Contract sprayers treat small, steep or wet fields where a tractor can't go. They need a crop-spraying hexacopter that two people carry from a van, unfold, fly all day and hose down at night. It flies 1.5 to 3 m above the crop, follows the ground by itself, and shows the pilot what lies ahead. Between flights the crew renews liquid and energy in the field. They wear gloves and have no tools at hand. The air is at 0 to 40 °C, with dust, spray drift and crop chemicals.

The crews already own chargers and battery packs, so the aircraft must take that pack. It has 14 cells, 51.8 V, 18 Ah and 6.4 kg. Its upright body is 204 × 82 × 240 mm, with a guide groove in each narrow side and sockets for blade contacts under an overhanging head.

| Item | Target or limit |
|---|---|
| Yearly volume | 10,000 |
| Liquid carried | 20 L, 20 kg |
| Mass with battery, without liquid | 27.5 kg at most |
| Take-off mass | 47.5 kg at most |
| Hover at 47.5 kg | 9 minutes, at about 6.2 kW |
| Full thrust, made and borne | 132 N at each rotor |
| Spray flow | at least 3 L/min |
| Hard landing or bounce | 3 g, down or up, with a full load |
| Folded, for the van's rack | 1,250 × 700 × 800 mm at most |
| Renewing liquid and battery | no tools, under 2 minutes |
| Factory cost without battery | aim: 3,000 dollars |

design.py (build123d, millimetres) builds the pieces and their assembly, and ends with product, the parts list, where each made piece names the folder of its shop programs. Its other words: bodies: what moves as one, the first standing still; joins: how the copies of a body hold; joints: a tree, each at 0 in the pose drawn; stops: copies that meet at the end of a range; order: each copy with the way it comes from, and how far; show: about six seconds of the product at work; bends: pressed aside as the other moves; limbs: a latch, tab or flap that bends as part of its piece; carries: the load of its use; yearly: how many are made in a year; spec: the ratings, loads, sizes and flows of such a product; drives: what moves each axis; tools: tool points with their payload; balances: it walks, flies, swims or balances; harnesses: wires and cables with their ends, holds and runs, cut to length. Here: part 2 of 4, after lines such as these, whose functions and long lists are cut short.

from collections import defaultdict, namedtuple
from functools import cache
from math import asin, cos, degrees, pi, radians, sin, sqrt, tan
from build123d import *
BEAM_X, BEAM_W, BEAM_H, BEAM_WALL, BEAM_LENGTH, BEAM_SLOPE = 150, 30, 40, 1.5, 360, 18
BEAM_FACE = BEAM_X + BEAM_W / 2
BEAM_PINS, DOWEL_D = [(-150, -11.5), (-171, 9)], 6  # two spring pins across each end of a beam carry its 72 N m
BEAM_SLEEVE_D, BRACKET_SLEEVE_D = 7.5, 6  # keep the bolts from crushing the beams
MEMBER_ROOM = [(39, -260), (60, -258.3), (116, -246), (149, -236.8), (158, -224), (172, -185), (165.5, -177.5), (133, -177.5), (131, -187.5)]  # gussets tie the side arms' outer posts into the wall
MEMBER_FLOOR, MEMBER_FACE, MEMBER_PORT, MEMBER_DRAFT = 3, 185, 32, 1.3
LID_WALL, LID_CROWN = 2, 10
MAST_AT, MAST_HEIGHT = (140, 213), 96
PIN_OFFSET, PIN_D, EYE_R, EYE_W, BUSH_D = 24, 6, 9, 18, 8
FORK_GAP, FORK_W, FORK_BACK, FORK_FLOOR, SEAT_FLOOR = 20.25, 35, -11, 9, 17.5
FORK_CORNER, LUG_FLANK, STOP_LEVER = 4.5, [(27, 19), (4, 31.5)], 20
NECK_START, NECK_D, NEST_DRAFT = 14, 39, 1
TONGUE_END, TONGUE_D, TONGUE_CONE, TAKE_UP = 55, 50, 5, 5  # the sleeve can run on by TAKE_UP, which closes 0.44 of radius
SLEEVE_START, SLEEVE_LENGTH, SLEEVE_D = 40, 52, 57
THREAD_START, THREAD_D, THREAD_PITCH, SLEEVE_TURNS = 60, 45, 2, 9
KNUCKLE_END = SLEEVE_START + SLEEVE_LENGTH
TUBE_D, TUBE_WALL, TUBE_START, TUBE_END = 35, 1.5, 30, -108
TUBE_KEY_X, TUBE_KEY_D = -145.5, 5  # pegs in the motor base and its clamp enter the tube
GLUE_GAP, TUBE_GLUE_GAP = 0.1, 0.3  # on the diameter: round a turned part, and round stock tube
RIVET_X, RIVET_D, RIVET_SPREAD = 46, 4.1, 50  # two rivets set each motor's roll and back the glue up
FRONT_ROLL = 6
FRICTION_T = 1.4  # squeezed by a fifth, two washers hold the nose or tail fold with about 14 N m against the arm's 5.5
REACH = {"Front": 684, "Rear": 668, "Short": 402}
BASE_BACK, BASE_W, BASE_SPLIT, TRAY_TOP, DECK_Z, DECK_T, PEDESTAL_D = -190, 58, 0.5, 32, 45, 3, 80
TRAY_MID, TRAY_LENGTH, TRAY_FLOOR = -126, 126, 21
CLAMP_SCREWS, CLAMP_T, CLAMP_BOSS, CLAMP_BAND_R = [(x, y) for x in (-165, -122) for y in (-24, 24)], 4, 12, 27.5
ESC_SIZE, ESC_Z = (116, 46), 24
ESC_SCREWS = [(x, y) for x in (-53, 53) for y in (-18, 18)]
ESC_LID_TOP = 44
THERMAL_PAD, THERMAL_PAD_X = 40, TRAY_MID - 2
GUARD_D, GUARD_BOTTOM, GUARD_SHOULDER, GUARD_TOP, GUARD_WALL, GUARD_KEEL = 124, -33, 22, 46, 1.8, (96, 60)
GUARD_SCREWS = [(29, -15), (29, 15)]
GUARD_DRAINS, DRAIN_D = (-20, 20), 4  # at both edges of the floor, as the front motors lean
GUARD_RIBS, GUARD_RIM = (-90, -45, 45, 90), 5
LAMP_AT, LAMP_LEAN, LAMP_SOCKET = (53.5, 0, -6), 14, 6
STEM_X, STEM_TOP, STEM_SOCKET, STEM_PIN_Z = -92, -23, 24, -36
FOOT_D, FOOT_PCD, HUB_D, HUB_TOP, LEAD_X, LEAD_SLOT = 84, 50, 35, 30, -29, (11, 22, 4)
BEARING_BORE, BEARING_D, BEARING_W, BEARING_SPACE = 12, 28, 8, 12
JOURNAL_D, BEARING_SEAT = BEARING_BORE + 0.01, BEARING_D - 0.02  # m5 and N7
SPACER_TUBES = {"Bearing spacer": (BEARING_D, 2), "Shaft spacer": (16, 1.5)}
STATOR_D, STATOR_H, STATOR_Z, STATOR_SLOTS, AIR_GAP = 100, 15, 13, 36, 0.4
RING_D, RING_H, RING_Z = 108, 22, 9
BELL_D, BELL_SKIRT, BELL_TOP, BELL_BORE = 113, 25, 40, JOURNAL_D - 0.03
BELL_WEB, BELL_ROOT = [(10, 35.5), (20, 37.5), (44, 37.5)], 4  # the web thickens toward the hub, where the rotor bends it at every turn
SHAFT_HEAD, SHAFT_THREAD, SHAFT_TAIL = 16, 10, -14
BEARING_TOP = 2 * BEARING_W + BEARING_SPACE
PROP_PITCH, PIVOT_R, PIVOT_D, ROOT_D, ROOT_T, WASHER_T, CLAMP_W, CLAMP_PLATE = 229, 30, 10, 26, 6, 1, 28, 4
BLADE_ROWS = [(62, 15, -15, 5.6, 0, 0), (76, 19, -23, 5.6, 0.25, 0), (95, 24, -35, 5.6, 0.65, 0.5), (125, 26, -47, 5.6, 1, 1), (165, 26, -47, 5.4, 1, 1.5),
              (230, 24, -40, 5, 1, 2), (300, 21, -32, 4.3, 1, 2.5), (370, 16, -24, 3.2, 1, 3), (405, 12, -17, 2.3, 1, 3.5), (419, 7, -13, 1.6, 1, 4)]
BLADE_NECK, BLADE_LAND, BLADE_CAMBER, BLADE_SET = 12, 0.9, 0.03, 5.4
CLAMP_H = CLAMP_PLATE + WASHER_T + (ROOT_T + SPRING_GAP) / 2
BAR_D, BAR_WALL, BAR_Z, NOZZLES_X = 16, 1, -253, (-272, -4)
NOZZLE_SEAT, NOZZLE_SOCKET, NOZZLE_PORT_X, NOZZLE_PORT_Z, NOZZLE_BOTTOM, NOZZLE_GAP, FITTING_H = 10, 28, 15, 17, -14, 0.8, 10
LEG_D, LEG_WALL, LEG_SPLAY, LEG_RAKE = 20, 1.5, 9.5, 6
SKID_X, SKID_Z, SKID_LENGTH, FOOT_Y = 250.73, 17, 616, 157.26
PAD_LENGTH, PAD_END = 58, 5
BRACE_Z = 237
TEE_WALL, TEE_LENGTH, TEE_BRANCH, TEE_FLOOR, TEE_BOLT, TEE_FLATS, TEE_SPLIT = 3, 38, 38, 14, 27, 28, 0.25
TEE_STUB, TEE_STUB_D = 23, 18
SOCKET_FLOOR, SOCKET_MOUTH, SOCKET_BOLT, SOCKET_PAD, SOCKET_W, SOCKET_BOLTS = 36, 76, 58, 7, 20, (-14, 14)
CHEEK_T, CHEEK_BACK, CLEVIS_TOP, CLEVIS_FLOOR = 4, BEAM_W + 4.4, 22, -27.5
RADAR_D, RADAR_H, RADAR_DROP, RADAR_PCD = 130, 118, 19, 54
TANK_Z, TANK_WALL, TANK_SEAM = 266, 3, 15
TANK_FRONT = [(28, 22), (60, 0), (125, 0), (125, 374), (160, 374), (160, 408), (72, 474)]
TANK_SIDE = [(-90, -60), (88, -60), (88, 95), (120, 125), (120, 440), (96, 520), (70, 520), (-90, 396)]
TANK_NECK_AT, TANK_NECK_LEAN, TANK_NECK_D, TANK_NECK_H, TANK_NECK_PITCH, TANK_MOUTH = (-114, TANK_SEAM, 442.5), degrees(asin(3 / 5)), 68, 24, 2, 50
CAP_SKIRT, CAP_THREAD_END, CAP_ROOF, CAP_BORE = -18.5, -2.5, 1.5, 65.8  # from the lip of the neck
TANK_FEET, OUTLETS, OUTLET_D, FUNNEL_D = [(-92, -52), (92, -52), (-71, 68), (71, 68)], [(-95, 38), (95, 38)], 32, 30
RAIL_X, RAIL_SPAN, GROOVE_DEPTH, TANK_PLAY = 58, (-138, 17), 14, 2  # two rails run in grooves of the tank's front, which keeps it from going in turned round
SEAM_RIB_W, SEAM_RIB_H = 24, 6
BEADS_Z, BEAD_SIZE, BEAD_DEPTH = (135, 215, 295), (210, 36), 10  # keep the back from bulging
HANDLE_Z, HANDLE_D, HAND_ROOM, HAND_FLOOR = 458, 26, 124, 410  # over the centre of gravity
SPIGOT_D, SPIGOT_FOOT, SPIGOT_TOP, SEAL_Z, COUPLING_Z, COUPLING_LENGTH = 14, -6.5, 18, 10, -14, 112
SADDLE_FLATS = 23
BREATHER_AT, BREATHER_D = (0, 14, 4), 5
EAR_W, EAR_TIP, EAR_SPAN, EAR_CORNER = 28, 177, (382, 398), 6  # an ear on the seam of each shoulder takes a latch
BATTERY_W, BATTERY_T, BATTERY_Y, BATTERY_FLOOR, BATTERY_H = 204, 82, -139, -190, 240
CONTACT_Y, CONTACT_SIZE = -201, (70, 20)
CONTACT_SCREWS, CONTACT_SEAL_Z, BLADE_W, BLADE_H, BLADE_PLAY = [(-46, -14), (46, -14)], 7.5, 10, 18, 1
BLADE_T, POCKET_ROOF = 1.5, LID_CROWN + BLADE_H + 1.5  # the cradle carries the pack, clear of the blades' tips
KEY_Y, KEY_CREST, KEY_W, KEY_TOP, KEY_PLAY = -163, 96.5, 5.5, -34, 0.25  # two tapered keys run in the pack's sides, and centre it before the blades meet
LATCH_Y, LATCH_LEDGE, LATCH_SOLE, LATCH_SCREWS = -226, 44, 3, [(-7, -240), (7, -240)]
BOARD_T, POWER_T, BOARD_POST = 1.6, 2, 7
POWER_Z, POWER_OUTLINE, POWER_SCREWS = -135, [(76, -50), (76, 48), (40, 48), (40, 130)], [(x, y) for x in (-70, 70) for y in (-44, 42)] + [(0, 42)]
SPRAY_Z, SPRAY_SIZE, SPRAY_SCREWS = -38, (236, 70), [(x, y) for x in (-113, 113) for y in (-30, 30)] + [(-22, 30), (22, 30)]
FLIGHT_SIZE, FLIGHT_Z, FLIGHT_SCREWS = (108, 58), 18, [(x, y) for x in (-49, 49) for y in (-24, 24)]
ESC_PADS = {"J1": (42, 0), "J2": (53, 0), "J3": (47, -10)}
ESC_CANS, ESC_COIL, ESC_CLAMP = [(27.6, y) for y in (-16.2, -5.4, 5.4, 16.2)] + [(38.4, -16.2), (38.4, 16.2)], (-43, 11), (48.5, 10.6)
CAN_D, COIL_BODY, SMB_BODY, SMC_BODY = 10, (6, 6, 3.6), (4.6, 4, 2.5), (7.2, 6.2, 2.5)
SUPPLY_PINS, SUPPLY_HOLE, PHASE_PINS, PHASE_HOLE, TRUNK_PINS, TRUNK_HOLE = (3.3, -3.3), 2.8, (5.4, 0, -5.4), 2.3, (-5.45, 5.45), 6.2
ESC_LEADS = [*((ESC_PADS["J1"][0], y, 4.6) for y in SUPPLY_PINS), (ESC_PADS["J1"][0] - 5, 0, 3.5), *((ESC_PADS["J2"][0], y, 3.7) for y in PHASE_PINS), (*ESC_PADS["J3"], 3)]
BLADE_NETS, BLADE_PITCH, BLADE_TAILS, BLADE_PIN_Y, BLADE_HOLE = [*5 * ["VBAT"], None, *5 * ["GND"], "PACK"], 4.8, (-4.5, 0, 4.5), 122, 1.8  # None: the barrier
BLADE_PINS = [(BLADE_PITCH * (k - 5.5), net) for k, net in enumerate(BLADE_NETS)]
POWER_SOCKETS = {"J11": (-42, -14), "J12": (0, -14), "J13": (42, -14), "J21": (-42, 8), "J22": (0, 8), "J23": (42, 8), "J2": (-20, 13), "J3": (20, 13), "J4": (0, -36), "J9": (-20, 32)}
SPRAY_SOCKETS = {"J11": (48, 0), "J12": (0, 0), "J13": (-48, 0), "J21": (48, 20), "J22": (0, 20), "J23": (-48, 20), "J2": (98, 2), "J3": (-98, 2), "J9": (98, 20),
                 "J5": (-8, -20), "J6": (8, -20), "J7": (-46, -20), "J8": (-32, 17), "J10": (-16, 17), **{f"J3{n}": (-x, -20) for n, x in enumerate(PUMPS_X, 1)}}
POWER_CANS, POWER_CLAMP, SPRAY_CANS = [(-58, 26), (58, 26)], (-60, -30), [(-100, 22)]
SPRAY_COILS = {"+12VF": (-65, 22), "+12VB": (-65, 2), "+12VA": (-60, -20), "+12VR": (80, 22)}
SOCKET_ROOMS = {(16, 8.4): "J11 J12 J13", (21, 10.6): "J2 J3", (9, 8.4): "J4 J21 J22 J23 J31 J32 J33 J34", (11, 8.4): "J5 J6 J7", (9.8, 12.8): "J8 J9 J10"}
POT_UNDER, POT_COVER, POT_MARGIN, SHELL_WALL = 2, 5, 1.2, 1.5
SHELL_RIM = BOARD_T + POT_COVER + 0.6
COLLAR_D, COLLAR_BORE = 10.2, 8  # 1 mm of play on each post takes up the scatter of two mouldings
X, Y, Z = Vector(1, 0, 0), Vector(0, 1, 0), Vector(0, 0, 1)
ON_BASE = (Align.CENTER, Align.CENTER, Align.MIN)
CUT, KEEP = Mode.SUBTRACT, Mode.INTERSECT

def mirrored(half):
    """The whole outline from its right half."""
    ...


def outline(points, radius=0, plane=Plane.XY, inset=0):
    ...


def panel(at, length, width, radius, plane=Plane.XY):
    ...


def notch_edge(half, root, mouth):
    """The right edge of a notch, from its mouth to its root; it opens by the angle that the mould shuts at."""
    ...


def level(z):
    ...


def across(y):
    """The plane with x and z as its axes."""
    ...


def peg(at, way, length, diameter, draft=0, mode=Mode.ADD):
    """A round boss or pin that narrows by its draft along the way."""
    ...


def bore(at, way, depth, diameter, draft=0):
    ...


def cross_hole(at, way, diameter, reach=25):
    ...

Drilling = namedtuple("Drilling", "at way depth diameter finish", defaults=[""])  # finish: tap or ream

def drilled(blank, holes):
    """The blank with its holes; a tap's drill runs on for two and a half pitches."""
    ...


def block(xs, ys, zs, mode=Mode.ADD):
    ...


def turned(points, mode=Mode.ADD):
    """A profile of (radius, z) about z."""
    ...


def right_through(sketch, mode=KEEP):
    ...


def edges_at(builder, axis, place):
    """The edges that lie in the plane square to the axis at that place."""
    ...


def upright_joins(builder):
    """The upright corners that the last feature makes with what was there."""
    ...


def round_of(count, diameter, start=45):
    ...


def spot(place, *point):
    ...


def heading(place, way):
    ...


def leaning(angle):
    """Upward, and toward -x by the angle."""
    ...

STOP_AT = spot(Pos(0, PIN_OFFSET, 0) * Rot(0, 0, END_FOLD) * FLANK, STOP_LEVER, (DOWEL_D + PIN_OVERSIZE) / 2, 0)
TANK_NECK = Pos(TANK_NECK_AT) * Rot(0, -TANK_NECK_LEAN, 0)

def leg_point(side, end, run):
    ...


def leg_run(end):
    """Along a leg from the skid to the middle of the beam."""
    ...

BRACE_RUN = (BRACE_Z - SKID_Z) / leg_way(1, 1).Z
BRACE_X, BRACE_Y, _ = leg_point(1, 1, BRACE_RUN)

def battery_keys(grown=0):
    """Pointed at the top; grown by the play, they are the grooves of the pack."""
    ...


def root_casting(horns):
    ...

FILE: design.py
ROOT_HOLES = [Drilling((0, PIN_OFFSET, FORK_W / 2), -Z, FORK_W + 1, PIN_D + 0.05, "ream")]
STOP_HOLES = [Drilling(STOP_AT + Z * FORK_W / 2, -Z, FORK_W + 1, DOWEL_D)]
RIVET_WAYS, RIVET_SEAT = [Y.rotate(Axis.X, side * RIVET_SPREAD) for side in (1, -1)], NECK_D / 2 + (RIVET_X + 4 - NECK_START) * tan(radians(NEST_DRAFT))
KNUCKLE_HOLES = [Drilling((0, PIN_OFFSET, EYE_W / 2), -Z, EYE_W + 1, BUSH_D, "ream"), *(Drilling(X * RIVET_X + way * RIVET_SEAT, -way, 4, RIVET_D) for way in RIVET_WAYS)]


def milled_root(horns):
    """Flange, fork and the half-round tongue that the lock sleeve wedges against the knuckle."""
    with BuildPart() as root:
        add(root_casting(horns))
        extrude(panel((FORK_BACK + 20, 0), 40, FORK_GAP, FORK_CORNER, across(FORK_FLOOR)), 30, dir=Y, mode=CUT)
        for side in (1, -1):
            extrude(panel((FORK_BACK + 20, side * (FORK_W / 2 + 6)), 40, 12, FORK_CORNER, across(SEAT_FLOOR)), 30, dir=Y, mode=CUT)
    return root.part


def make_side_arm_root():
    return drilled(milled_root(False), ROOT_HOLES)


def make_end_arm_root():
    return drilled(milled_root(True), ROOT_HOLES + STOP_HOLES)


def knuckle_body(outside, inside):
    """The neck and the eye, with a collar and a socket of the given (x, radius) outlines."""
    neck_end = (TONGUE_END + 1, NECK_D / 2 + (TONGUE_END + 1 - NECK_START) * tan(radians(NEST_DRAFT)))
    with BuildPart() as knuckle:
        extrude(outline([(0, PIN_OFFSET - 7), (17, 15), (27, 15), *LUG_FLANK]), EYE_W / 2, dir=Z, taper=2)
        peg((0, PIN_OFFSET, 0), Z, EYE_W / 2, 2 * EYE_R, 2)
        bore((0, PIN_OFFSET, EYE_W / 2), -Z, EYE_W / 2, BUSH_D - 0.7, 3)
        bore((11, PIN_OFFSET - 2.2, EYE_W / 2), -Z, EYE_W / 2 - 2, 6, 3)
        mirror(about=Plane.XY)
        revolve(outline([(NECK_START, 0), (NECK_START, 17), (NECK_START + 1, NECK_D / 2), neck_end, *outside, (outside[-1][0], 0)]), Axis.X)
        revolve(outline([(NECK_START, 0), (NECK_START, 14.5), (TUBE_START - 2, 15), *inside, (inside[-1][0], 0)]), Axis.X, mode=CUT)
    return knuckle.part


def make_knuckle():
    crest, socket = THREAD_D / 2, (TUBE_D + TUBE_GLUE_GAP) / 2
    with BuildPart() as knuckle:
        add(knuckle_body([(THREAD_START, crest), (KNUCKLE_END - 2, crest), (KNUCKLE_END, crest - 2)],
                         [(TUBE_START, 15.1), (TUBE_START, socket), (KNUCKLE_END - 0.5, socket), (KNUCKLE_END, socket + 0.5)]))
    return drilled(knuckle.part, KNUCKLE_HOLES)


def sleeve_body(wide, narrow):
    """With the radii at both ends of its threaded part."""
    skirt, r = TONGUE_END - SLEEVE_START + TAKE_UP, SLEEVE_D / 2
    seat = TONGUE_D / 2 - skirt * tan(radians(TONGUE_CONE))
    with BuildPart() as sleeve:
        turned([(0, 0), (r, 0), (r - 0.3, skirt), (26, skirt + 4), (25.4, SLEEVE_LENGTH - 1), (24.4, SLEEVE_LENGTH), (0, SLEEVE_LENGTH)])
        for x, y in round_of(14, 49.4):
            peg((x, y, skirt - 2), Z, SLEEVE_LENGTH - skirt - 2, 5.6, 1)
        turned([(0, 0), (TONGUE_D / 2, 0), (seat, skirt), (wide, skirt + 2 * (seat - wide)), (narrow, SLEEVE_LENGTH), (0, SLEEVE_LENGTH)], CUT)
    return sleeve.part


def make_lock_sleeve():
    """A fluted union nut: the thread draws its conical skirt over the root's tongue."""
    return sleeve_body(THREAD_D / 2, THREAD_D / 2)


# Each arm tube's kind, and the angle about it from its motor's axis to the side that it folds to
ARM_TUBES = {"Left front arm tube": ("Front", FRONT_ROLL - 90), "Right front arm tube": ("Front", 90 - FRONT_ROLL), "Rear arm tube": ("Rear", 90), "Short arm tube": ("Short", 180)}
Tube = namedtuple("Tube", "diameter wall length holes")  # holes: (along, way, diameter)
TUBES = {
    **{name: Tube(TUBE_D, TUBE_WALL, REACH[kind] + TUBE_END - TUBE_START, [(REACH[kind] + TUBE_KEY_X - TUBE_START, X, TUBE_KEY_D + 0.2)]) for name, (kind, _) in ARM_TUBES.items()},
    **{name: Tube(LEG_D, LEG_WALL, leg_run(end) - SOCKET_FLOOR - TEE_FLOOR, [(TEE_BOLT - TEE_FLOOR, X, 4.5), (BRACE_RUN - TEE_FLOOR, Y, 4.2), (leg_run(end) - SOCKET_BOLT - TEE_FLOOR, Y, 4.2)])
       for name, end in (("Front leg", 1), ("Rear leg", -1))},
    "Beam sleeve": Tube(BEAM_SLEEVE_D, 1, BEAM_H - BEAM_WALL, []),
    "Bracket sleeve": Tube(BRACKET_SLEEVE_D, 0.9, BEAM_W - BEAM_WALL, []),
    "Socket sleeve": Tube(BRACKET_SLEEVE_D, 0.9, CHEEK_BACK - BEAM_WALL, []),
    "Skid": Tube(LEG_D, LEG_WALL, SKID_LENGTH, [(SKID_LENGTH / 2 + y, X, 4.2) for y in (-FOOT_Y, FOOT_Y)]),
    "Brace": Tube(BAR_D, LEG_WALL, 2 * (BRACE_X - TEE_FLOOR), [(TEE_BOLT - TEE_FLOOR, Y, 4.2), (2 * BRACE_X - TEE_FLOOR - TEE_BOLT, Y, 4.2), (BRACE_X - TEE_FLOOR, X.rotate(Axis.Z, -LEG_RAKE), 4.5),
                                                               *((BRACE_X - TEE_FLOOR + x, Y.rotate(Axis.Z, -LEG_RAKE), 4.2) for x, _ in OUTLETS)]),
    "Spray stem": Tube(LEG_D, BAR_WALL, STEM_TOP - BAR_Z - TEE_FLOOR, [(TEE_BOLT - TEE_FLOOR, Y, 4.2), (STEM_PIN_Z - BAR_Z - TEE_FLOOR, Y, 3.1)]),
    "Spray bar": Tube(BAR_D, BAR_WALL, NOZZLES_X[1] - NOZZLES_X[0] - 2 * NOZZLE_SEAT, [(STEM_X - NOZZLES_X[0] - NOZZLE_SEAT, Y, 4.2)]),
}


def tube_holes(name):
    tube = TUBES[name]
    holes = [Drilling(Z * along - way * tube.diameter / 2, way, tube.diameter + 1, size) for along, way, size in tube.holes]
    if name in ARM_TUBES:
        ways = [X.rotate(Axis.Z, ARM_TUBES[name][1] + side * RIVET_SPREAD) for side in (1, -1)]
        holes += [Drilling(Z * (RIVET_X - TUBE_START) + way * TUBE_D / 2, -way, 3, RIVET_D) for way in ways]
    return holes


def cut_tube(name):
    diameter, wall, length, _ = TUBES[name]
    with BuildPart() as tube:
        Cylinder(diameter / 2, length, align=ON_BASE)
        Cylinder(diameter / 2 - wall, length, align=ON_BASE, mode=CUT)
    return drilled(tube.part, tube_holes(name))


def make_beam_sleeve():
    return cut_tube("Beam sleeve")


def make_bracket_sleeve():
    return cut_tube("Bracket sleeve")


def make_socket_sleeve():
    return cut_tube("Socket sleeve")


def make_left_front_arm_tube():
    return cut_tube("Left front arm tube")


def make_right_front_arm_tube():
    return cut_tube("Right front arm tube")


def make_rear_arm_tube():
    return cut_tube("Rear arm tube")


def make_short_arm_tube():
    return cut_tube("Short arm tube")


def base_hollow():
    """The room under the motor base, between its saddles and bosses"""
    with BuildPart() as room:
        for x0, x1 in ((-187, -147), (-144, -112), (-109, -25)):
            extrude(panel(((x0 + x1) / 2, 0), x1 - x0, BASE_W - 4.5, 4), TRAY_FLOOR - 2, dir=Z, taper=2)
        extrude(panel((-42, 0), 38, BASE_W - 8, 4, level(10)), TRAY_TOP - 12, dir=Z, taper=2)
        peg((0, 0, 0), Z, DECK_Z - DECK_T, PEDESTAL_D - 4, 1.5)
        for x, y in CLAMP_SCREWS:
            bore((x, y, 0), Z, 25, 8, -2)
        for x, y in GUARD_SCREWS:
            bore((x * 1.12, y * 1.12, 0), Z, 45, 7, -1)
            bore((x, y, 0), Z, 45, 6.5, -1)
    return room.part


def tray_room():
    """The controller's tray between its four bosses, and the window for its leads"""
    with BuildPart() as room:
        extrude(panel((TRAY_MID, 0), TRAY_LENGTH - 4, BASE_W - 6, 4.5, level(TRAY_TOP)), TRAY_TOP - TRAY_FLOOR, dir=-Z, taper=3)
        extrude(panel((-82, 0), 30, 27, 4, level(TRAY_FLOOR - 3)), 4, dir=Z, taper=3)
        for x, y in ESC_SCREWS:
            bore((TRAY_MID + x, y, TRAY_FLOOR), Z, ESC_Z - TRAY_FLOOR, 7.5, 3)
    return room.part


def base_casting():
    """Saddle for the arm tube, tray for the controller and pedestal for the motor."""
    with BuildPart() as base:
        extrude(panel((BASE_BACK / 2, 0), -BASE_BACK, BASE_W, 7, level(BASE_SPLIT)), TRAY_TOP - BASE_SPLIT, dir=Z, taper=1.5)
        peg((0, 0, BASE_SPLIT), Z, DECK_Z - BASE_SPLIT, PEDESTAL_D, 1.5)
        block((PEDESTAL_D / 2 - 3, PEDESTAL_D / 2), (-10, 10), (BASE_SPLIT, BASE_SPLIT + 2.6))  # land for the gate
        add(base_hollow(), mode=CUT)
        add(tray_room(), mode=CUT)
        for x, y in ESC_SCREWS:
            peg((TRAY_MID + x, y, TRAY_FLOOR - 2), -Z, 2, 7.5, 3)
        bore((BASE_BACK, 0, 0), X, TUBE_END - BASE_BACK + 2, TUBE_D)
        peg((TUBE_KEY_X, 0, TRAY_FLOOR - 2), -Z, 3, TUBE_KEY_D, 2)
        bore((0, 0, DECK_Z - DECK_T), Z, DECK_T, 25, 3)
        extrude(panel((LEAD_X, 0), *LEAD_SLOT, level(DECK_Z - DECK_T)), DECK_T, dir=Z, taper=3, mode=CUT)
        for x, y in round_of(4, FOOT_PCD):
            bore((x, y, DECK_Z - DECK_T), Z, DECK_T, 4.7, 3)
    return base.part


BASE_HOLES = [*(Drilling((TRAY_MID + x, y, ESC_Z), -Z, 8, 3, "tap") for x, y in ESC_SCREWS),
              *(Drilling((x, y, BASE_SPLIT), Z, 9, 4, "tap") for x, y in CLAMP_SCREWS),
              *(Drilling((x, y, BASE_SPLIT), Z, 8, 3, "tap") for x, y in GUARD_SCREWS)]
STEM_HOLES = [Drilling((STEM_X, -14, STEM_PIN_Z), Y, 29, 3)]


def make_motor_base():
    return drilled(base_casting(), BASE_HOLES)


@cache
def clamp_shell(stem):
    length = -BASE_BACK - 41
    with BuildPart() as bands:  # two at each pair of screws take their pull round the tube
        for x, _ in CLAMP_SCREWS[::2]:
            for side in (1, -1):
                extrude(panel((x + side * 5.6, 0), 4, BASE_W, 1, level(-BASE_SPLIT)), CLAMP_BAND_R, dir=-Z, taper=1.5)
        peg((0, 0, 0), -X, -BASE_BACK, 2 * CLAMP_BAND_R, mode=KEEP)
    with BuildPart() as shell:
        extrude(panel((BASE_BACK + length / 2, 0), length, BASE_W, 7, level(-BASE_SPLIT)), 25, dir=-Z, taper=2)
        with BuildSketch(Plane.YZ) as section:
            Circle(TUBE_D / 2 + 2.2)
            Rectangle(2 * BASE_W, 2 * (BASE_SPLIT + CLAMP_T))
        extrude(section.sketch, 300, dir=-X, mode=KEEP)
        add(bands.part)
        for x, y in CLAMP_SCREWS:
            extrude(panel((x, y * 0.88), 11, 15, 2.5, level(-BASE_SPLIT)), CLAMP_BOSS, dir=-Z, taper=2)
        if stem:
            peg((STEM_X, 0, -10), -Z, STEM_SOCKET - STEM_TOP - 10, LEG_D + 8, 1.5)
            bore((STEM_X, 0, STEM_TOP), -Z, STEM_SOCKET, LEG_D + GLUE_GAP, -0.8)
        bore((BASE_BACK, 0, 0), X, TUBE_END - BASE_BACK, TUBE_D)
        revolve(outline([(TUBE_END, 0), (TUBE_END, TUBE_D / 2), (TUBE_END + 1, TUBE_D / 2 - 0.8), (0, TUBE_D / 2 - 0.8), (0, 0)]), Axis.X, mode=CUT)
        peg((TUBE_KEY_X, 0, -TUBE_D / 2 - 1.5), Z, 3, TUBE_KEY_D, 2)
        for x, y in CLAMP_SCREWS:
            bore((x, y, -BASE_SPLIT), -Z, CLAMP_BOSS, 5.2, 2)
    return shell.part


def make_tube_clamp():
    return clamp_shell(False)


def make_stem_clamp():
    """The tube clamp of a side arm, with a socket for the spray stem."""
    return drilled(clamp_shell(True), STEM_HOLES)


def guard_body(inset):
    length, width = GUARD_KEEL
    with BuildPart() as body:
        for z, long, wide, corner in ((GUARD_BOTTOM + inset, length - 10, width - 10, 22), (GUARD_BOTTOM + 7 + inset / 2, length + 3, width + 6, 30), (GUARD_SHOULDER, GUARD_D - 2, GUARD_D - 2, 58), (GUARD_TOP, GUARD_D, GUARD_D, 59)):
            with BuildSketch(level(z)):
                RectangleRounded(long - 2.2 * inset, wide - 2.2 * inset, corner - 1.1 * inset)
        loft(ruled=True)
        split(bisect_by=Plane(LAMP).offset(-inset), keep=Keep.BOTTOM)
    return body.part


LAMP = Pos(LAMP_AT) * Rot(0, 90 + LAMP_LEAN, 0)


def guard_notch():
    with BuildPart() as notch:
        extrude(outline(mirrored([(13, -22), (22, -8), *reversed(notch_edge(BASE_W / 2 + 0.5, -6, GUARD_TOP + 1))]), plane=Plane.YZ.offset(-30)), 50, dir=-X)
    return notch.part


def make_motor_guard():
    """The ribbed bumper under the motor, with a flat for the position lamp, a hole for an aerial and a drain on each side of it."""
    with BuildPart() as ribs:
        for angle in GUARD_RIBS:
            extrude(panel((50, 0), 44, 3.2, 1, level(GUARD_TOP).rotated((0, 0, angle))), GUARD_TOP - GUARD_BOTTOM - 4, dir=-Z, taper=0.6)
        peg((0, 0, GUARD_TOP), -Z, GUARD_RIM, GUARD_D + 10)
        add(guard_body(-1.4), mode=KEEP)
    with BuildPart() as guard:
        add([guard_body(0), ribs.part])
        add(guard_body(GUARD_WALL), mode=CUT)
        add(guard_notch(), mode=CUT)
        for x, y in GUARD_SCREWS:
            peg((x, y, BASE_SPLIT), -Z, BASE_SPLIT - GUARD_BOTTOM - 1, 9.6, -1)
            bore((x, y, BASE_SPLIT - 2), -Z, 40, 6.6, -1)
            cross_hole((x, y, 0), Z, 3.4, 3)
        cross_hole((0, 0, GUARD_BOTTOM), Z, 6.5, 3)
        for y in GUARD_DRAINS:
            cross_hole((0, y, GUARD_BOTTOM), Z, DRAIN_D, 3)
        cross_hole(spot(LAMP, LAMP_SOCKET, 0, 0), X, 8, 5)
    return guard.part


def make_controller_lid():
    """Finned; its four posts press the controller's board onto the tray."""
    with BuildPart() as lid:
        extrude(panel((0, 0), TRAY_LENGTH, BASE_W - 2, 6, level(TRAY_TOP)), ESC_LID_TOP - TRAY_TOP, dir=Z, taper=2.5)
        fillet(lid.edges().group_by(Axis.Z)[-1], 2)
        extrude(panel((0, 0), TRAY_LENGTH - 3.6, BASE_W - 5.6, 4.2, level(TRAY_TOP)), ESC_LID_TOP - TRAY_TOP - 1.8, dir=Z, taper=2.5, mode=CUT)
        for k in range(-2, 3):
            extrude(panel((0, 6 * k), TRAY_LENGTH - 14, 2, 0.8, level(ESC_LID_TOP)), 4, dir=Z, taper=4)
        for x, y in ESC_SCREWS:
            peg((x, y, ESC_Z + BOARD_T), Z, 17, 6.5, -2)
            bore((x, y, ESC_LID_TOP), -Z, 19, 4.1, 1.2)
    return lid.part


# ======== Motor and propeller

def foot_body(hub):
    with BuildPart() as foot:
        peg((0, 0, 0), Z, 2.5, FOOT_D, 3)
        for x, y in ((30, 0), (0, 30), (0, -30)):
            bore((x, y, 0), Z, 3, 17, 3)
        extrude(panel((LEAD_X, 0), *LEAD_SLOT), 3, dir=Z, taper=3, mode=CUT)
        for x, y in round_of(4, FOOT_PCD):
            peg((x, y, 2), Z, 6, 9, 3)
        bore((0, 0, 0), Z, 3, 30)
        turned(hub)
    return foot.part


FOOT_HOLES = [Drilling((x, y, 0), Z, 10, 4, "tap") for x, y in round_of(4, FOOT_PCD)]

BELL_HOLES = [Drilling((x, 0, BELL_TOP), -Z, 11, 5, "tap") for x in (-PIVOT_R, PIVOT_R)]


def make_motor_foot():
    """Carries the stator outside its hub and both bearings inside; the lip takes the thrust"""
    seat = BEARING_SEAT / 2
    with BuildPart() as foot:
        add(foot_body([(seat + 0.5, 0), (19.3, 0), (18.8, STATOR_Z), (HUB_D / 2, STATOR_Z), (HUB_D / 2, HUB_TOP - 0.5), (HUB_D / 2 - 0.5, HUB_TOP),
                       (12.5, HUB_TOP), (12.5, BEARING_TOP), (seat, BEARING_TOP), (seat, 0.5)]))
    return drilled(foot.part, FOOT_HOLES)


def spacer(name):
    diameter, wall = SPACER_TUBES[name]
    return plain_ring(diameter - 2 * wall, diameter - 0.2, BEARING_SPACE)


def make_bearing_spacer():
    return spacer("Bearing spacer")


def make_shaft_spacer():
    """Between the inner rings, so that the shaft's nut does not clamp through the balls"""
    return spacer("Shaft spacer")


def bell_body(skirt, nose):
    """A vented wheel with a skirt of the given bore, and a hub that reaches down to the given height."""
    r, shoulder = BELL_D / 2, RING_Z + RING_H
    with BuildPart() as bell:
        turned([(0, nose), (8.3, nose), *BELL_WEB, (51.5, 34.5), (52, shoulder), *skirt, (r, BELL_SKIRT), (r - 0.3, 34), (54, 36.3), (45, BELL_TOP), (0, BELL_TOP)])
        fillet(edges_at(bell, Axis.Z, BELL_WEB[0][1]), BELL_ROOT)
        for x, y in round_of(6, 64, 0):
            if abs(y) > 1:
                bore((x, y, BELL_TOP), -Z, 5, 23, 4)
        for x in (-PIVOT_R, PIVOT_R):
            peg((x, 0, 38), -Z, 7, 11, 3)
    return bell.part


def make_motor_bell():
    seat = (RING_D + GLUE_GAP) / 2
    with BuildPart() as bell:
        add(bell_body([(seat, RING_Z + RING_H), (seat, BELL_SKIRT)], BEARING_TOP))
        cross_hole((0, 0, BELL_TOP), Z, BELL_BORE)
    return drilled(bell.part, BELL_HOLES)


SHAFT_PROFILE = [(SHAFT_THREAD / 2 - 1, SHAFT_TAIL), (SHAFT_THREAD / 2, SHAFT_TAIL + 1), (SHAFT_THREAD / 2, 2.5), (JOURNAL_D / 2 - 0.3, 2.5), (JOURNAL_D / 2, 3.2),
                 (JOURNAL_D / 2, BELL_TOP), (SHAFT_HEAD / 2, BELL_TOP), (SHAFT_HEAD / 2, BELL_TOP + 3)]


def make_motor_shaft():
    """Its head holds the bell down and centres the blade clamp"""
    with BuildPart() as shaft:
        turned([(0, SHAFT_TAIL), *SHAFT_PROFILE, (0, BELL_TOP + 3)])
    return shaft.part


def make_blade_clamp():
    """Two lie face to face; their bosses meet, so the disc springs alone set the friction of the blades."""
    with BuildPart() as clamp:
        with BuildSketch():
            SlotCenterToCenter(2 * PIVOT_R, CLAMP_W)
        extrude(amount=CLAMP_PLATE, taper=2)
        peg((0, 0, CLAMP_PLATE), Z, CLAMP_H - CLAMP_PLATE, CLAMP_W - 0.4, 2)
        bore((0, 0, 0), Z, CLAMP_H, SHAFT_HEAD + 0.6, 2)
        for x in (-PIVOT_R, PIVOT_R):
            peg((x, 0, CLAMP_PLATE), Z, CLAMP_H - CLAMP_PLATE, PIVOT_D, 1)
            bore((x, 0, 0), Z, CLAMP_H, 5.6, 1.5)
    return clamp.part


def blade_line(row, hand, side):
    """Points from the leading edge to the trailing edge: side 1 is the back, -1 the face, 0 the camber line."""
    radius, lead, trail, thick, share, rise = row
    points = []
    for t in (0, 0.04, 0.14, 0.3, 0.5, 0.75, 1):
        y = lead + (trail - lead) * t
        camber = rise + share * (y * (PROP_PITCH / (2 * pi * radius) + tan(radians(BLADE_SET))) + 4 * BLADE_CAMBER * (lead - trail) * t * (1 - t))
        half = BLADE_LAND / 2 + (thick - BLADE_LAND) * 1.3 * sqrt(t) * (1 - t)
        points.append((radius - PIVOT_R, hand * y, camber + side * half))
    return points


def blade_section(row, hand):
    back, face = blade_line(row, hand, 1), blade_line(row, hand, -1)
    knots = [0, 0.06, 0.16, 0.32, 0.51, 0.75, 1]
    curves = [Edge.make_spline([Vector(p) for p in line], parameters=knots) for line in (back, face)]
    return Face(Wire([curves[0], Edge.make_line(back[-1], face[-1]), curves[1], Edge.make_line(face[0], back[0])]))


NECK_ROWS = [(PIVOT_R + x, BLADE_NECK, -BLADE_NECK, 5.6, 0, 0) for x in (0, 20)] + BLADE_ROWS[:1]


def blade(hand):
    with BuildPart() as wing:
        loft([blade_section(row, hand) for row in BLADE_ROWS])
        loft([blade_section(row, hand) for row in NECK_ROWS], ruled=True)
        for way in (Z, -Z):
            peg((0, 0, 0), way, ROOT_T / 2, ROOT_D, 3)
        block((-ROOT_D / 2, 1 - ROOT_D / 2), (-2, 2), (-1.5, 1.5))  # land for the gate
        cross_hole((0, 0, 0), Z, PIVOT_D + 0.25)
    return wing.part


def make_ccw_blade():
    return blade(1)


def make_cw_blade():
    return blade(-1)


# ======== Landing gear and spray bars

def half_sleeve(way, start, end, diameter):
    with BuildPart() as sleeve:
        peg(way * start, way, end - start, diameter)
        extrude(panel(((start + end) / 2, 0), end - start, 2 * diameter, 1, Plane((0, TEE_SPLIT, 0), x_dir=way, z_dir=Y)), diameter, dir=Y, taper=2, mode=KEEP)
    return sleeve.part


def tee_shell(through, branch, lean, stub=False):
    """Half of a tee, with its sleeve along x; a bolt through each tube draws two shells together."""
    way = leaning(lean)
    with BuildPart() as shell:
        add(half_sleeve(X, -TEE_LENGTH / 2, TEE_LENGTH / 2, through + 2 * TEE_WALL))
        add(half_sleeve(way, TEE_FLOOR - 2, TEE_BRANCH, branch + 2 * TEE_WALL - 0.4))
        peg(way * (TEE_FLOOR - 1), -way, 9, branch + 2 * TEE_WALL - 0.6, 22)
        if stub:
            add(half_sleeve(-Z, 2, TEE_STUB, TEE_STUB_D))
            turned([(0, 0), (TEE_STUB_D / 2 - 2.5, 0), (TEE_STUB_D / 2 - 2.5, 3 - TEE_STUB), (0, 2.5 - TEE_STUB)], CUT)
        for at in (Vector(), way * TEE_BOLT):
            peg(at + Y * TEE_FLATS / 2, -Y, 9, 9.5, -3)
            cross_hole(at, Y, 4.2)
        cross_hole((0, 0, 0), X, through + 0.04)
        bore(way * TEE_FLOOR, way, TEE_BRANCH, branch + 0.04)
        bore(way * TEE_FLOOR, -way, 11, branch + 0.04, 22)
        split(bisect_by=across(TEE_SPLIT), keep=Keep.BOTTOM)
    return shell.part


def make_right_skid_shell():
    return tee_shell(LEG_D, LEG_D, LEG_RAKE)


def make_left_skid_shell():
    return tee_shell(LEG_D, LEG_D, -LEG_RAKE)


def make_right_brace_shell():
    return tee_shell(LEG_D, BAR_D, LEG_SPLAY)


def make_left_brace_shell():
    return tee_shell(LEG_D, BAR_D, -LEG_SPLAY)


def make_spray_tee_shell():
    return tee_shell(BAR_D, LEG_D, 0, stub=True)


def socket_axis(end, down):
    """A point on the leg's axis, in its socket's frame."""
    return Vector(leg_point(1, end, leg_run(end)).X - BEAM_FACE, 0, 0) - leaning(LEG_SPLAY) * down


@cache
def socket_casting(end):
    """A clevis that takes the beam between its cheeks, braced down to the socket that the leg is bonded in."""
    down, top, low = -leaning(LEG_SPLAY), socket_axis(end, SOCKET_FLOOR), socket_axis(end, SOCKET_MOUTH - 5)
    knee, heel = max(top.X + 14, SOCKET_PAD + 3), Vector(-CHEEK_BACK, 0, CLEVIS_FLOOR) + down * 11
    cheeks = [(0, CLEVIS_TOP), (0, CLEVIS_FLOOR), (CHEEK_T - CHEEK_BACK, CLEVIS_FLOOR), (CHEEK_T - CHEEK_BACK, CLEVIS_TOP), (-CHEEK_BACK, CLEVIS_TOP)]
    brace = [(-CHEEK_BACK, CLEVIS_FLOOR), (heel.X, heel.Z), (low.X - 7, low.Z), (low.X + 7, low.Z + 3), (knee, top.Z - 2), (SOCKET_PAD, -21), (SOCKET_PAD, CLEVIS_TOP)]
    web = [*brace[:3], (top.X - 11, CLEVIS_FLOOR)]
    with BuildPart() as socket:
        extrude(outline(cheeks + brace, 1.5, Plane.XZ), SOCKET_W / 2, dir=Y, taper=0.6)
        extrude(outline(web, 5, across(SOCKET_W / 2), 3.5), SOCKET_W / 2 - 1.75, dir=-Y, taper=2, mode=CUT)
        if end < 0:
            bore((SOCKET_PAD - 1, SOCKET_W / 2, CLEVIS_FLOOR - 1), -Y, SOCKET_W / 2 - 3, 5, 3)
        mirror(about=Plane.XZ)
        peg(top, down, SOCKET_MOUTH - SOCKET_FLOOR, LEG_D + 7)
        peg(top, -down, 5, LEG_D + 7, 42)
        for out in (Y, -Y):
            peg(socket_axis(end, SOCKET_BOLT) + out * TEE_FLATS / 2, -out, 9, 9.5, -3)
        bore(top, down, 50, LEG_D + TUBE_GLUE_GAP, -0.6)
        bore(top, -down, 3, LEG_D - 2 * LEG_WALL, 40)
    return socket.part


def socket_holes(end):
    return [Drilling(socket_axis(end, SOCKET_BOLT) - Y * TEE_FLATS / 2, Y, TEE_FLATS + 1, 4.2), *(Drilling((SOCKET_PAD, 0, z), -X, SOCKET_PAD + 1, 4.2) for z in SOCKET_BOLTS),
            *(Drilling((-CHEEK_BACK, 0, z), X, CHEEK_T + 1, BRACKET_SLEEVE_D + 0.1) for z in SOCKET_BOLTS)]


def make_front_leg_socket():
    return drilled(socket_casting(1), socket_holes(1))


def make_rear_leg_socket():
    return drilled(socket_casting(-1), socket_holes(-1))


def make_front_leg():
    return cut_tube("Front leg")


def make_rear_leg():
    return cut_tube("Rear leg")


def make_skid():
    return cut_tube("Skid")


def make_brace():
    return cut_tube("Brace")


def make_spray_stem():
    return cut_tube("Spray stem")


def make_spray_bar():
    return cut_tube("Spray bar")


def make_skid_pad():
    with BuildPart() as pad:
        Cylinder(SKID_Z, PAD_LENGTH, align=ON_BASE)
        fillet(pad.edges().filter_by(GeomType.CIRCLE), 5)
        with Locations((0, 0, PAD_LENGTH / 3), (0, 0, 2 * PAD_LENGTH / 3)):
            Torus(SKID_Z + 0.5, 2, mode=CUT)
        bore((0, 0, PAD_END), Z, PAD_LENGTH, LEG_D - 0.4)
    return pad.part


def make_radar_bracket():
    """A channel slung under both braces, with a dish for the radar in its middle."""
    length, wall = 2 * BRACE_Y + 28, 2.5
    with BuildPart() as bracket:
        for inset, mode in ((0, Mode.ADD), (wall, CUT)):
            extrude(panel((0, 0), 28 - 2 * inset, length - 2 * inset, 6 - inset, level(-1)), RADAR_DROP - 1 - inset, dir=-Z, taper=1.5, mode=mode)
            peg((0, 0, -1), -Z, RADAR_DROP - 1 - inset, 74 - 2 * inset, 1.5, mode)
            fillet(upright_joins(bracket), 1.5 + inset)
        for y in (-BRACE_Y, BRACE_Y):
            peg((0, y, 1 - RADAR_DROP), Z, 14, 10, 1)
        fillet(edges_at(bracket, Axis.Z, wall - RADAR_DROP), wall / 2)
        for y in (-BRACE_Y, BRACE_Y):
            cross_hole((0, y, 0), X, BAR_D)
            cross_hole((0, y, 0), Z, 4.5)
        for x, y in round_of(4, RADAR_PCD):
            cross_hole((x, y, 0), Z, 4.5)
    return bracket.part


def nozzle_moulding():
    """An elbow on the end of the bar: the hose comes in above the bar, and the tip screws in below."""
    with BuildPart() as body:
        turned([(0, NOZZLE_BOTTOM), (8.5, NOZZLE_BOTTOM), (8.5, 6), (6.5, 11), (6.5, NOZZLE_PORT_Z + 4), (0, NOZZLE_PORT_Z + 6.5)])
        peg((7, 0, 0), X, NOZZLE_SOCKET - 7, BAR_D + 5)
        peg((7, 0, 0), -X, 5, BAR_D + 5, 30)
        peg((0, 0, NOZZLE_PORT_Z), X, NOZZLE_PORT_X, 10)
        bore((NOZZLE_SEAT, 0, 0), X, NOZZLE_SOCKET, BAR_D + GLUE_GAP, -0.6)
        bore((NOZZLE_SEAT, 0, 0), -X, 3.5, BAR_D - 3, 15)
        bore((0, 0, NOZZLE_BOTTOM), Z, NOZZLE_PORT_Z - NOZZLE_BOTTOM + 2.5, 8.8, 0.8)
        bore((0, 0, NOZZLE_PORT_Z), X, NOZZLE_PORT_X, 3.4, -1)
    return body.part


NOZZLE_HOLES = [Drilling((0, 0, NOZZLE_BOTTOM), Z, 11, 10, "tap"), Drilling((NOZZLE_PORT_X, 0, NOZZLE_PORT_Z), -X, 8, 5, "tap")]


def make_nozzle_body():
    return drilled(nozzle_moulding(), NOZZLE_HOLES)


# ======== Tank

def tank_hollows(inset):
    """The grooves for the rails, the beads of the back and the room for a hand, grown by the inset."""
    front, back, top = TANK_SIDE[3][0], TANK_SIDE[0][0], TANK_FRONT[-1][1]
    groove = mirrored([(2.8, front - GROOVE_DEPTH), (7, front - 3), (15, front + 2), (15, front + 12)])
    hand = mirrored([(HAND_ROOM / 2 - 4, HAND_FLOOR), (HAND_ROOM / 2, top - 4), (HAND_ROOM / 2 + 24, top + 12), (HAND_ROOM / 2 + 24, top + 40)])
    with BuildPart() as hollows:
        extrude(outline(hand, 10, across(TANK_SEAM), -inset), 125, dir=Y, taper=-1)
        mirror(about=across(TANK_SEAM))
    with BuildPart() as grooves:
        for x in (-RAIL_X, RAIL_X):
            right_through(outline([(x + u, y) for u, y in groove], 3.2, inset=-inset), Mode.ADD)
    with BuildPart() as beads:
        for z in BEADS_Z:
            extrude(panel((0, z), *(size + 2.3 * inset for size in BEAD_SIZE), 15 + 1.15 * inset, across(back)), BEAD_DEPTH + inset, dir=Y, taper=30)
        fillet(beads.edges().group_by(Axis.Y)[-1], 4 + inset)
    return [hollows.part, grooves.part, beads.part]


def seam_ribs(inset):
    """Stand on the parting seam, and slide between the fins of the guides."""
    side, shoulder = TANK_FRONT[3]
    section = [(x, TANK_SEAM + y) for y, x in mirrored([(SEAM_RIB_W / 2 + 12, side - 13), (SEAM_RIB_W / 2, side - 0.6), (SEAM_RIB_W / 2 - 0.5, side + SEAM_RIB_H)])]
    with BuildPart() as ribs:
        extrude(outline(section, 4, inset=inset), shoulder + 8, dir=Z)
        right_through(outline([(side - 12, 10), (side + 10, 70), (side + 10, 400), (side - 12, 400)], plane=Plane.XZ, inset=inset))
        mirror(about=Plane.YZ)
    return ribs.part


def latch_ears(inset):
    """Stand out from the shoulders, flat on top for the loops of the latches"""
    (side, shoulder), (low, high) = TANK_FRONT[3], EAR_SPAN
    with BuildPart() as ears:
        extrude(outline([(side + 5, shoulder + 1), (EAR_TIP, low), (EAR_TIP, high), (side + 5, high)], plane=across(TANK_SEAM), inset=inset), EAR_W / 2 - inset, both=True)
        fillet([edge for edge in ears.edges() if edge.center().X > side + 10], EAR_CORNER - inset)
        mirror(about=Plane.YZ)
    return ears.part


@cache
def tank_body(inset):
    with BuildPart() as body:
        extrude(outline(mirrored(TANK_FRONT), 12, across(TANK_SEAM), inset), 125, dir=Y, taper=0.6)
        mirror(about=across(TANK_SEAM))
        right_through(outline(TANK_SIDE, 18, Plane.YZ, inset))
        ends = [face for face in body.faces() if abs(face.normal_at().Y) > 0.3]
        flanks = [edge for face in body.faces() if face not in ends for edge in face.edges()]
        fillet([edge for face in ends for edge in face.edges() if edge in flanks], 9 - inset)
        for x, y in TANK_FEET:
            peg((x, y, inset - 10), Z, 17, 24 - 1.4 * inset, -20)
        add(seam_ribs(inset))
        add(latch_ears(inset))
        fillet(body.edges(Select.NEW), TANK_WALL + inset)
        for hollow in tank_hollows(inset):
            add(hollow, mode=CUT)
        back = body.faces().filter_by(Axis.Y).sort_by(Axis.Y)[0]
        fillet([edge for rim in back.inner_wires() for edge in rim.edges()], 8 - inset)
        peg((-HAND_ROOM / 2 - 7, TANK_SEAM, HANDLE_Z), X, HAND_ROOM + 14, HANDLE_D - 2 * inset)
    return body.part


TANK_HOLES = [*(Drilling((x, y, 0), Z, 6, OUTLET_D) for x, y in OUTLETS), Drilling(TANK_NECK.position, heading(TANK_NECK, -Z), 6, TANK_MOUTH)]


def make_tank():
    with BuildPart() as tank:
        add(tank_body(0))
        add(tank_body(TANK_WALL), mode=CUT)
    return drilled(tank.part, TANK_HOLES)


COUPLING_EYE = (0, BRACE_Y - OUTLETS[0][1], BRACE_Z - TANK_Z - COUPLING_Z)


def coupling_cores():
    """The passages down the spigot, and from there to the hose."""
    with BuildPart() as well:
        peg((0, 0, -5), Z, SPIGOT_TOP - COUPLING_Z + 6, 8.8, -0.6)
    with BuildPart() as passage:
        peg((0, 0, 0), Y, COUPLING_LENGTH + 5, 6.6, -0.55)
    return well.part, passage.part


def coupling_moulding():
    """A springy elbow, its saddle bolted through the front brace; the tank's outlet drops over its spigot, opens, and seals 4.5 mm high or low"""
    foot, top, r = SPIGOT_FOOT - COUPLING_Z, SPIGOT_TOP - COUPLING_Z, SPIGOT_D / 2
    _, eye_y, eye_z = COUPLING_EYE
    with BuildPart() as coupling:
        extrude(panel((eye_y, eye_z), SADDLE_FLATS, SADDLE_FLATS - 1, 8.5, Plane.YZ), 8, dir=X, taper=0.6)
        extrude(panel((eye_y, eye_z - 10), BAR_D + 0.1, BAR_D + 20.1, BAR_D / 2, Plane.YZ), 8, dir=X, taper=-0.6, mode=CUT)
        mirror(about=Plane.YZ)
        turned([(0, -8.2), (1, -8.2), (r + 1, -7.5), (r + 1, foot), (r + 0.07, foot), (r - 0.06, top - 2), (r - 1.2, top), (0, top)])
        peg((0, 0, 0), Y, COUPLING_LENGTH, 13.8)
        add(list(coupling_cores()), mode=CUT)
    return coupling.part


COUPLING_HOLES = [Drilling((0, COUPLING_LENGTH, 0), -Y, 13, 10, "tap"), Drilling(Vector(COUPLING_EYE) + Y * SADDLE_FLATS / 2, -Y, SADDLE_FLATS + 1, 4.2)]


def make_tank_coupling():
    return drilled(coupling_moulding(), COUPLING_HOLES)


def cap_moulding():
    """Ribbed, with a seat for the breather valve."""
    r = TANK_NECK_D / 2
    with BuildPart() as cap:
        turned([(0, 4), (r + 1.4, 4), (r + 3, 2.4), (r + 3.3, -15), (r + 9, -16), (r + 9.2, CAP_SKIRT), (0, CAP_SKIRT)])
        for x, y in round_of(12, TANK_NECK_D + 5.4):
            peg((x, y, -16), Z, 17, 4.5, 2)
        extrude(panel((0, 0), 56, 3, 1, level(4)), 8, dir=Z, taper=2)
        bore((0, 0, CAP_ROOF), -Z, CAP_ROOF - CAP_SKIRT, CAP_BORE - 0.7, -0.6)
        cross_hole(BREATHER_AT, Z, BREATHER_D, 3)
    return cap.part


def make_tank_cap():
    # The thread is chased, not moulded
    with BuildPart() as cap:
        add(cap_moulding())
        bore((0, 0, CAP_ROOF), -Z, CAP_ROOF - CAP_SKIRT, CAP_BORE)
        bore((0, 0, CAP_THREAD_END), -Z, CAP_THREAD_END - CAP_SKIRT, TANK_NECK_D)
    return cap.part


# ======== Boards
# All are varnished. The controllers, the power board and the spray board are then potted; the flight board has a sealed case.

def bare_board(shape, screws, wire_holes=(), thickness=BOARD_T):
    with BuildPart() as board:
        extrude(shape, thickness, dir=Z)
        with Locations(*screws):
            Hole(1.6)
        for x, y, diameter in wire_holes:
            cross_hole((x, y, 0), Z, diameter)
    return board.part


def trunk_holes(sockets):
    return [(x + u, y, TRUNK_HOLE) for x, y in (sockets["J2"], sockets["J3"]) for u in TRUNK_PINS]


def oblong(length, width):
    return mirrored([(length / 2, -width / 2), (length / 2, width / 2)])


def make_controller_board():
    holes = [(ESC_PADS[ref][0], y, size) for ref, pins, size in (("J1", SUPPLY_PINS, SUPPLY_HOLE), ("J2", PHASE_PINS, PHASE_HOLE)) for y in pins]
    return bare_board(outline(oblong(*ESC_SIZE)), ESC_SCREWS, holes)


def make_power_board():
    tails = [(x, BLADE_PIN_Y + y, BLADE_HOLE) for x, net in BLADE_PINS if net for y in BLADE_TAILS]
    return bare_board(outline(mirrored(POWER_OUTLINE)), POWER_SCREWS, trunk_holes(POWER_SOCKETS) + tails, POWER_T)


def make_spray_board():
    return bare_board(outline(oblong(*SPRAY_SIZE)), SPRAY_SCREWS, trunk_holes(SPRAY_SOCKETS))


def make_flight_board():
    return bare_board(outline(oblong(*FLIGHT_SIZE)), FLIGHT_SCREWS)


POWER_BAY = ((0, (POWER_OUTLINE[0][1] + POWER_OUTLINE[1][1]) / 2), 2 * POWER_OUTLINE[0][0], POWER_OUTLINE[1][1] - POWER_OUTLINE[0][1])
SPRAY_BAY = ((0, 0), *SPRAY_SIZE)


def shell_room(bay, top, grown=0):
    at, length, width = bay
    with BuildPart() as room:
        margin, floor = POT_MARGIN + grown, -POT_UNDER - grown
        extrude(panel(at, length + 2 * margin, width + 2 * margin, 1.5 + grown, level(floor)), top - floor, dir=Z, taper=-1.5)
        fillet(edges_at(room, Axis.Z, floor), SHELL_WALL / 2 + grown)
    return room.part


def potting_shell(bay, screws):
    """A shallow dish, in its board's frame; the board lies on its collars, and these slip over the posts."""
    floor = -POT_UNDER - SHELL_WALL
    with BuildPart() as shell:
        add(shell_room(bay, SHELL_RIM, SHELL_WALL))
        add(shell_room(bay, SHELL_RIM), mode=CUT)
        for x, y in screws:
            peg((x, y, -POT_UNDER), Z, POT_UNDER, COLLAR_D, 2)
            bore((x, y, floor), Z, -floor, COLLAR_BORE, 2)
    return shell.part


def tongue_notch():
    with BuildPart() as notch:
        half, edge = POWER_OUTLINE[2]
        extrude(outline(mirrored([(half + 0.3, -0.1), (half + 0.8, 10)]), plane=across(edge)), 6, dir=Y)
    return notch.part


def make_power_shell():
    with BuildPart() as shell:
        add(potting_shell(POWER_BAY, POWER_SCREWS))
        add(tongue_notch(), mode=CUT)
    return shell.part


def make_spray_shell():
    return potting_shell(SPRAY_BAY, SPRAY_SCREWS)


def room_for(at, size):
    with Locations(at):
        Box(*size, align=ON_BASE, mode=CUT)


def potting(bay, board, thickness, screws, sockets, cans, buried):
    """Covers both faces of a board; only the sockets and the cans stand out, and a well is kept open at each screw."""
    top = BOARD_T + POT_COVER
    with BuildPart() as compound:
        add(shell_room(bay, top))
        extrude(board, thickness, dir=Z, mode=CUT)
        for x, y in screws:
            bore((x, y, -POT_UNDER), Z, POT_UNDER, COLLAR_D, 2)
            bore((x, y, 0), Z, top, 7)
        for (length, width), refs in SOCKET_ROOMS.items():
            for x, y in (sockets[ref] for ref in refs.split() if ref in sockets):
                room_for((x, y, 0), (length, width, top))
        for x, y in cans:
            bore((x, y, 0), Z, top, CAN_D)
        for (x, y), size in buried:
            room_for((x, y, thickness), size)
    return compound.part


def make_power_potting():
    return potting(POWER_BAY, outline(mirrored(POWER_OUTLINE)), POWER_T, POWER_SCREWS, POWER_SOCKETS, POWER_CANS, [(POWER_CLAMP, SMC_BODY)])


def make_spray_potting():
    return potting(SPRAY_BAY, outline(oblong(*SPRAY_SIZE)), BOARD_T, SPRAY_SCREWS, SPRAY_SOCKETS, SPRAY_CANS, [(at, COIL_BODY) for at in SPRAY_COILS.values()])


def make_controller_potting():
    """Fills the tray round the board, and the window in its floor round the leads; the window is taped while it sets."""
    top = ESC_Z + BOARD_T + POT_COVER
    with BuildPart() as compound:
        add(tray_room())
        split(bisect_by=level(top), keep=Keep.BOTTOM)
        split(bisect_by=level(TRAY_FLOOR - 2), keep=Keep.TOP)
        room_for((TRAY_MID, 0, ESC_Z), (*ESC_SIZE, BOARD_T))
        room_for((THERMAL_PAD_X, 0, TRAY_FLOOR), (THERMAL_PAD, THERMAL_PAD, ESC_Z - TRAY_FLOOR))
        for (x, y), size in ((ESC_COIL, COIL_BODY), (ESC_CLAMP, SMB_BODY)):
            room_for((TRAY_MID + x, y, ESC_Z + BOARD_T), size)
        for x, y in ESC_SCREWS:
            bore((TRAY_MID + x, y, ESC_Z + BOARD_T), Z, POT_COVER, 6.5, -2)
        for x, y in ESC_CANS:
            bore((TRAY_MID + x, y, ESC_Z + BOARD_T), Z, POT_COVER, CAN_D)
        for x, y, diameter in ESC_LEADS:
            bore((TRAY_MID + x, y, ESC_Z), -Z, 6, diameter)
    return compound.part


# ======== Bought parts

def make_stator():
    with BuildPart() as stator:
        Cylinder(STATOR_D / 2, STATOR_H, align=ON_BASE)
        with PolarLocations(42, STATOR_SLOTS), Locations((0, 0, STATOR_H / 2)):
            Box(11, 5.6, STATOR_H + 6)
        Hole((HUB_D + GLUE_GAP) / 2)
        with PolarLocations(27.5, 5):
            Hole(7)
    return stator.part


def make_magnet_ring():
    with BuildPart() as ring:
        Cylinder(RING_D / 2, RING_H, align=ON_BASE)
        Hole(STATOR_D / 2 + AIR_GAP)
    return ring.part


def plain_ring(inside, outside, height):
    with BuildPart() as ring:
        Cylinder(outside / 2, height, align=ON_BASE)
        Hole(inside / 2)
    return ring.part


def make_hinge_bush():
    with BuildPart() as bush:
        turned([(3.03, -8), (BUSH_D / 2, -8), (BUSH_D / 2, 0), (7, 0), (7, 1), (3.03, 1)])
    return bush.part


def make_plain_bush():
    return plain_ring(PIN_D + 0.06, BUSH_D, EYE_W)


def make_friction_washer():
    """Its bevelled rim leads it into the fork."""
    with BuildPart() as washer:
        turned([(BUSH_D / 2, 0), (EYE_R - 0.5, 0), (EYE_R - 0.5, 0.9), (EYE_R - 1.3, FRICTION_T), (BUSH_D / 2, FRICTION_T)])
    return washer.part


def make_arm_rivet():
    """As set: its shank fills the hole, and its tail has swollen behind the tube's wall."""
    r, grip = RIVET_D / 2, RIVET_SEAT - TUBE_D / 2 + TUBE_WALL + 0.15
    with BuildPart() as rivet:
        turned([(0, 1.3), (2, 1.2), (4, 0.4), (4, 0), (r, 0), (r, -grip), (r + 0.6, -grip - 0.6), (r + 0.6, -grip - 2), (r - 0.5, -grip - 3.5), (0, -grip - 3.5)])
    return rivet.part


def make_mouth_grommet():
    """Rounds the edge of the knuckle that the leads are drawn over as the arm folds."""
    with BuildPart() as grommet:
        revolve(outline([(12, -1.5), (14.9, -1.5), (14.9, 6), (12, 6)], 1.2, Plane.XZ), Axis.Z)
    return grommet.part


def make_position_lamp():
    with BuildPart() as lamp:
        extrude(panel((0, 0), 32, 13, 4), 3, dir=Z, taper=15)
        peg((LAMP_SOCKET, 0, 0), -Z, 4, 6.6)
    return lamp.part


def make_aerial():
    with BuildPart() as aerial:
        turned([(0, 7), (3, 7), (3, 0), (6, 0), (6, -12), (4.5, -16), (4, -98), (2.5, -101), (0, -101)])
    return aerial.part


def make_satellite_antenna():
    with BuildPart() as mast:
        turned([(0, -10), (5, -10), (5, 0), (16, 0), (14, 8), (14, 34), (19, 38), (19, 46), (16, 48), (13.5, MAST_HEIGHT - 4), (10, MAST_HEIGHT), (0, MAST_HEIGHT)])
    return mast.part


def make_radar_drum():
    r = RADAR_D / 2
    with BuildPart() as drum:
        turned([(0, 0), (r - 8, 0), (r, -6), (r, -22), (r - 1, -23), (r - 3, -RADAR_H), (0, -RADAR_H)])
        fillet(drum.edges().group_by(Axis.Z)[0], 12)
        turned([(0, -30), (22, -30), (22, -14), (r - 4, -14), (r - 6, 12 - RADAR_H), (r - 14, 3 - RADAR_H), (0, 3 - RADAR_H)], CUT)
        bore((0, 0, -30), Z, 18, 8.1)
        bore((-40, 0, 0), -Z, 15, 3)  # breather
        block((34, 46), (24, 38), (0, 10))
        for x, y in round_of(4, RADAR_PCD):
            bore((x, y, 0), -Z, 10, 4)
    return drum.part


def make_radar_antenna():
    with BuildPart() as antenna:
        peg((0, 0, -12), -Z, 22, 8)
        peg((0, 0, -30.5), -Z, 6, 40)
        block((-48, 48), (-5, 5), (-102, -36))
    return antenna.part

def make_battery():
    """In frame sizes: an upright pack whose head reaches back over the contacts."""
    top, back = BATTERY_FLOOR + BATTERY_H, LATCH_Y + 0.5
    with BuildPart() as pack:
        extrude(panel((0, BATTERY_Y), BATTERY_W, BATTERY_T, 7, level(BATTERY_FLOOR)), BATTERY_H, dir=Z)
        chamfer(pack.edges().group_by(Axis.Z)[-1], 5)
        chamfer(pack.edges().group_by(Axis.Z)[0], 3)
        extrude(outline([(-170, LID_CROWN + 3), (back, LID_CROWN + 3), (back, LATCH_LEDGE), (back + 6, LATCH_LEDGE), (back + 12, top), (-170, top)], plane=Plane.YZ), 48, both=True)
        extrude(outline(mirrored([(74, top - 2), (60, top + 36)]), plane=across(BATTERY_Y)), 10, both=True)
        extrude(outline(mirrored([(58, top), (50, top + 24)]), plane=across(BATTERY_Y)), 10, both=True, mode=CUT)
        length, width = len(BLADE_PINS) * BLADE_PITCH + BLADE_PLAY, BLADE_W + 2 * BLADE_PLAY
        extrude(panel((0, CONTACT_Y), length, width, 0.5, level(POCKET_ROOF)), BLADE_H, dir=-Z, mode=CUT)
        extrude(panel((0, CONTACT_Y), length + 5, width + 5, 3, level(LID_CROWN + 3)), 4, dir=Z, taper=33, mode=CUT)
        add(battery_keys(KEY_PLAY), mode=CUT)
        for x in (-BATTERY_W / 2, BATTERY_W / 2):
            extrude(outline([(x + u, KEY_Y + v) for u, v in oblong(19, 19)], plane=level(BATTERY_FLOOR)), 18, dir=Z, taper=20, mode=CUT)
            for y in (-12, 0, 12, 24):
                block((x - 2, x + 2), (BATTERY_Y + y - 3, BATTERY_Y + y + 3), (-85, top - 20), CUT)
        peg((30, -195, top), Z, 1.5, 14)
        for k in range(4):
            peg((-30 + 12 * k, -195, top), Z, 0.6, 5)
    return pack.part


def make_battery_terminal(forks):
    """In the pack's pocket: a strip with a sprung, flared fork for each blade of one pole; each leg presses 0.15 into its blade, and is long enough to follow the pack's play"""
    grip, strip, width = BLADE_T / 2 - 0.15, 0.5, 7
    inner = [(1.3, -0.4), (1.3, -11), (grip, -13), (grip, -13.5), (1.5, -16)]
    leg = [*inner, *((x + strip, z) for x, z in reversed(inner))]
    with BuildPart() as terminal:
        extrude(panel((0, 0), forks * BLADE_PITCH - 1, width + 1, 0.3), 0.8, dir=-Z)
        for k in range(forks):
            for side in (1, -1):
                extrude(outline([((k - (forks - 1) / 2) * BLADE_PITCH + side * x, z) for x, z in leg], plane=Plane.XZ), width / 2, both=True)
    return terminal.part


def member_wall(z):
    """The y of the drafted inner face of the cross-member's wall beside the battery."""
    return MEMBER_ROOM[-1][1] + z * tan(radians(MEMBER_DRAFT))
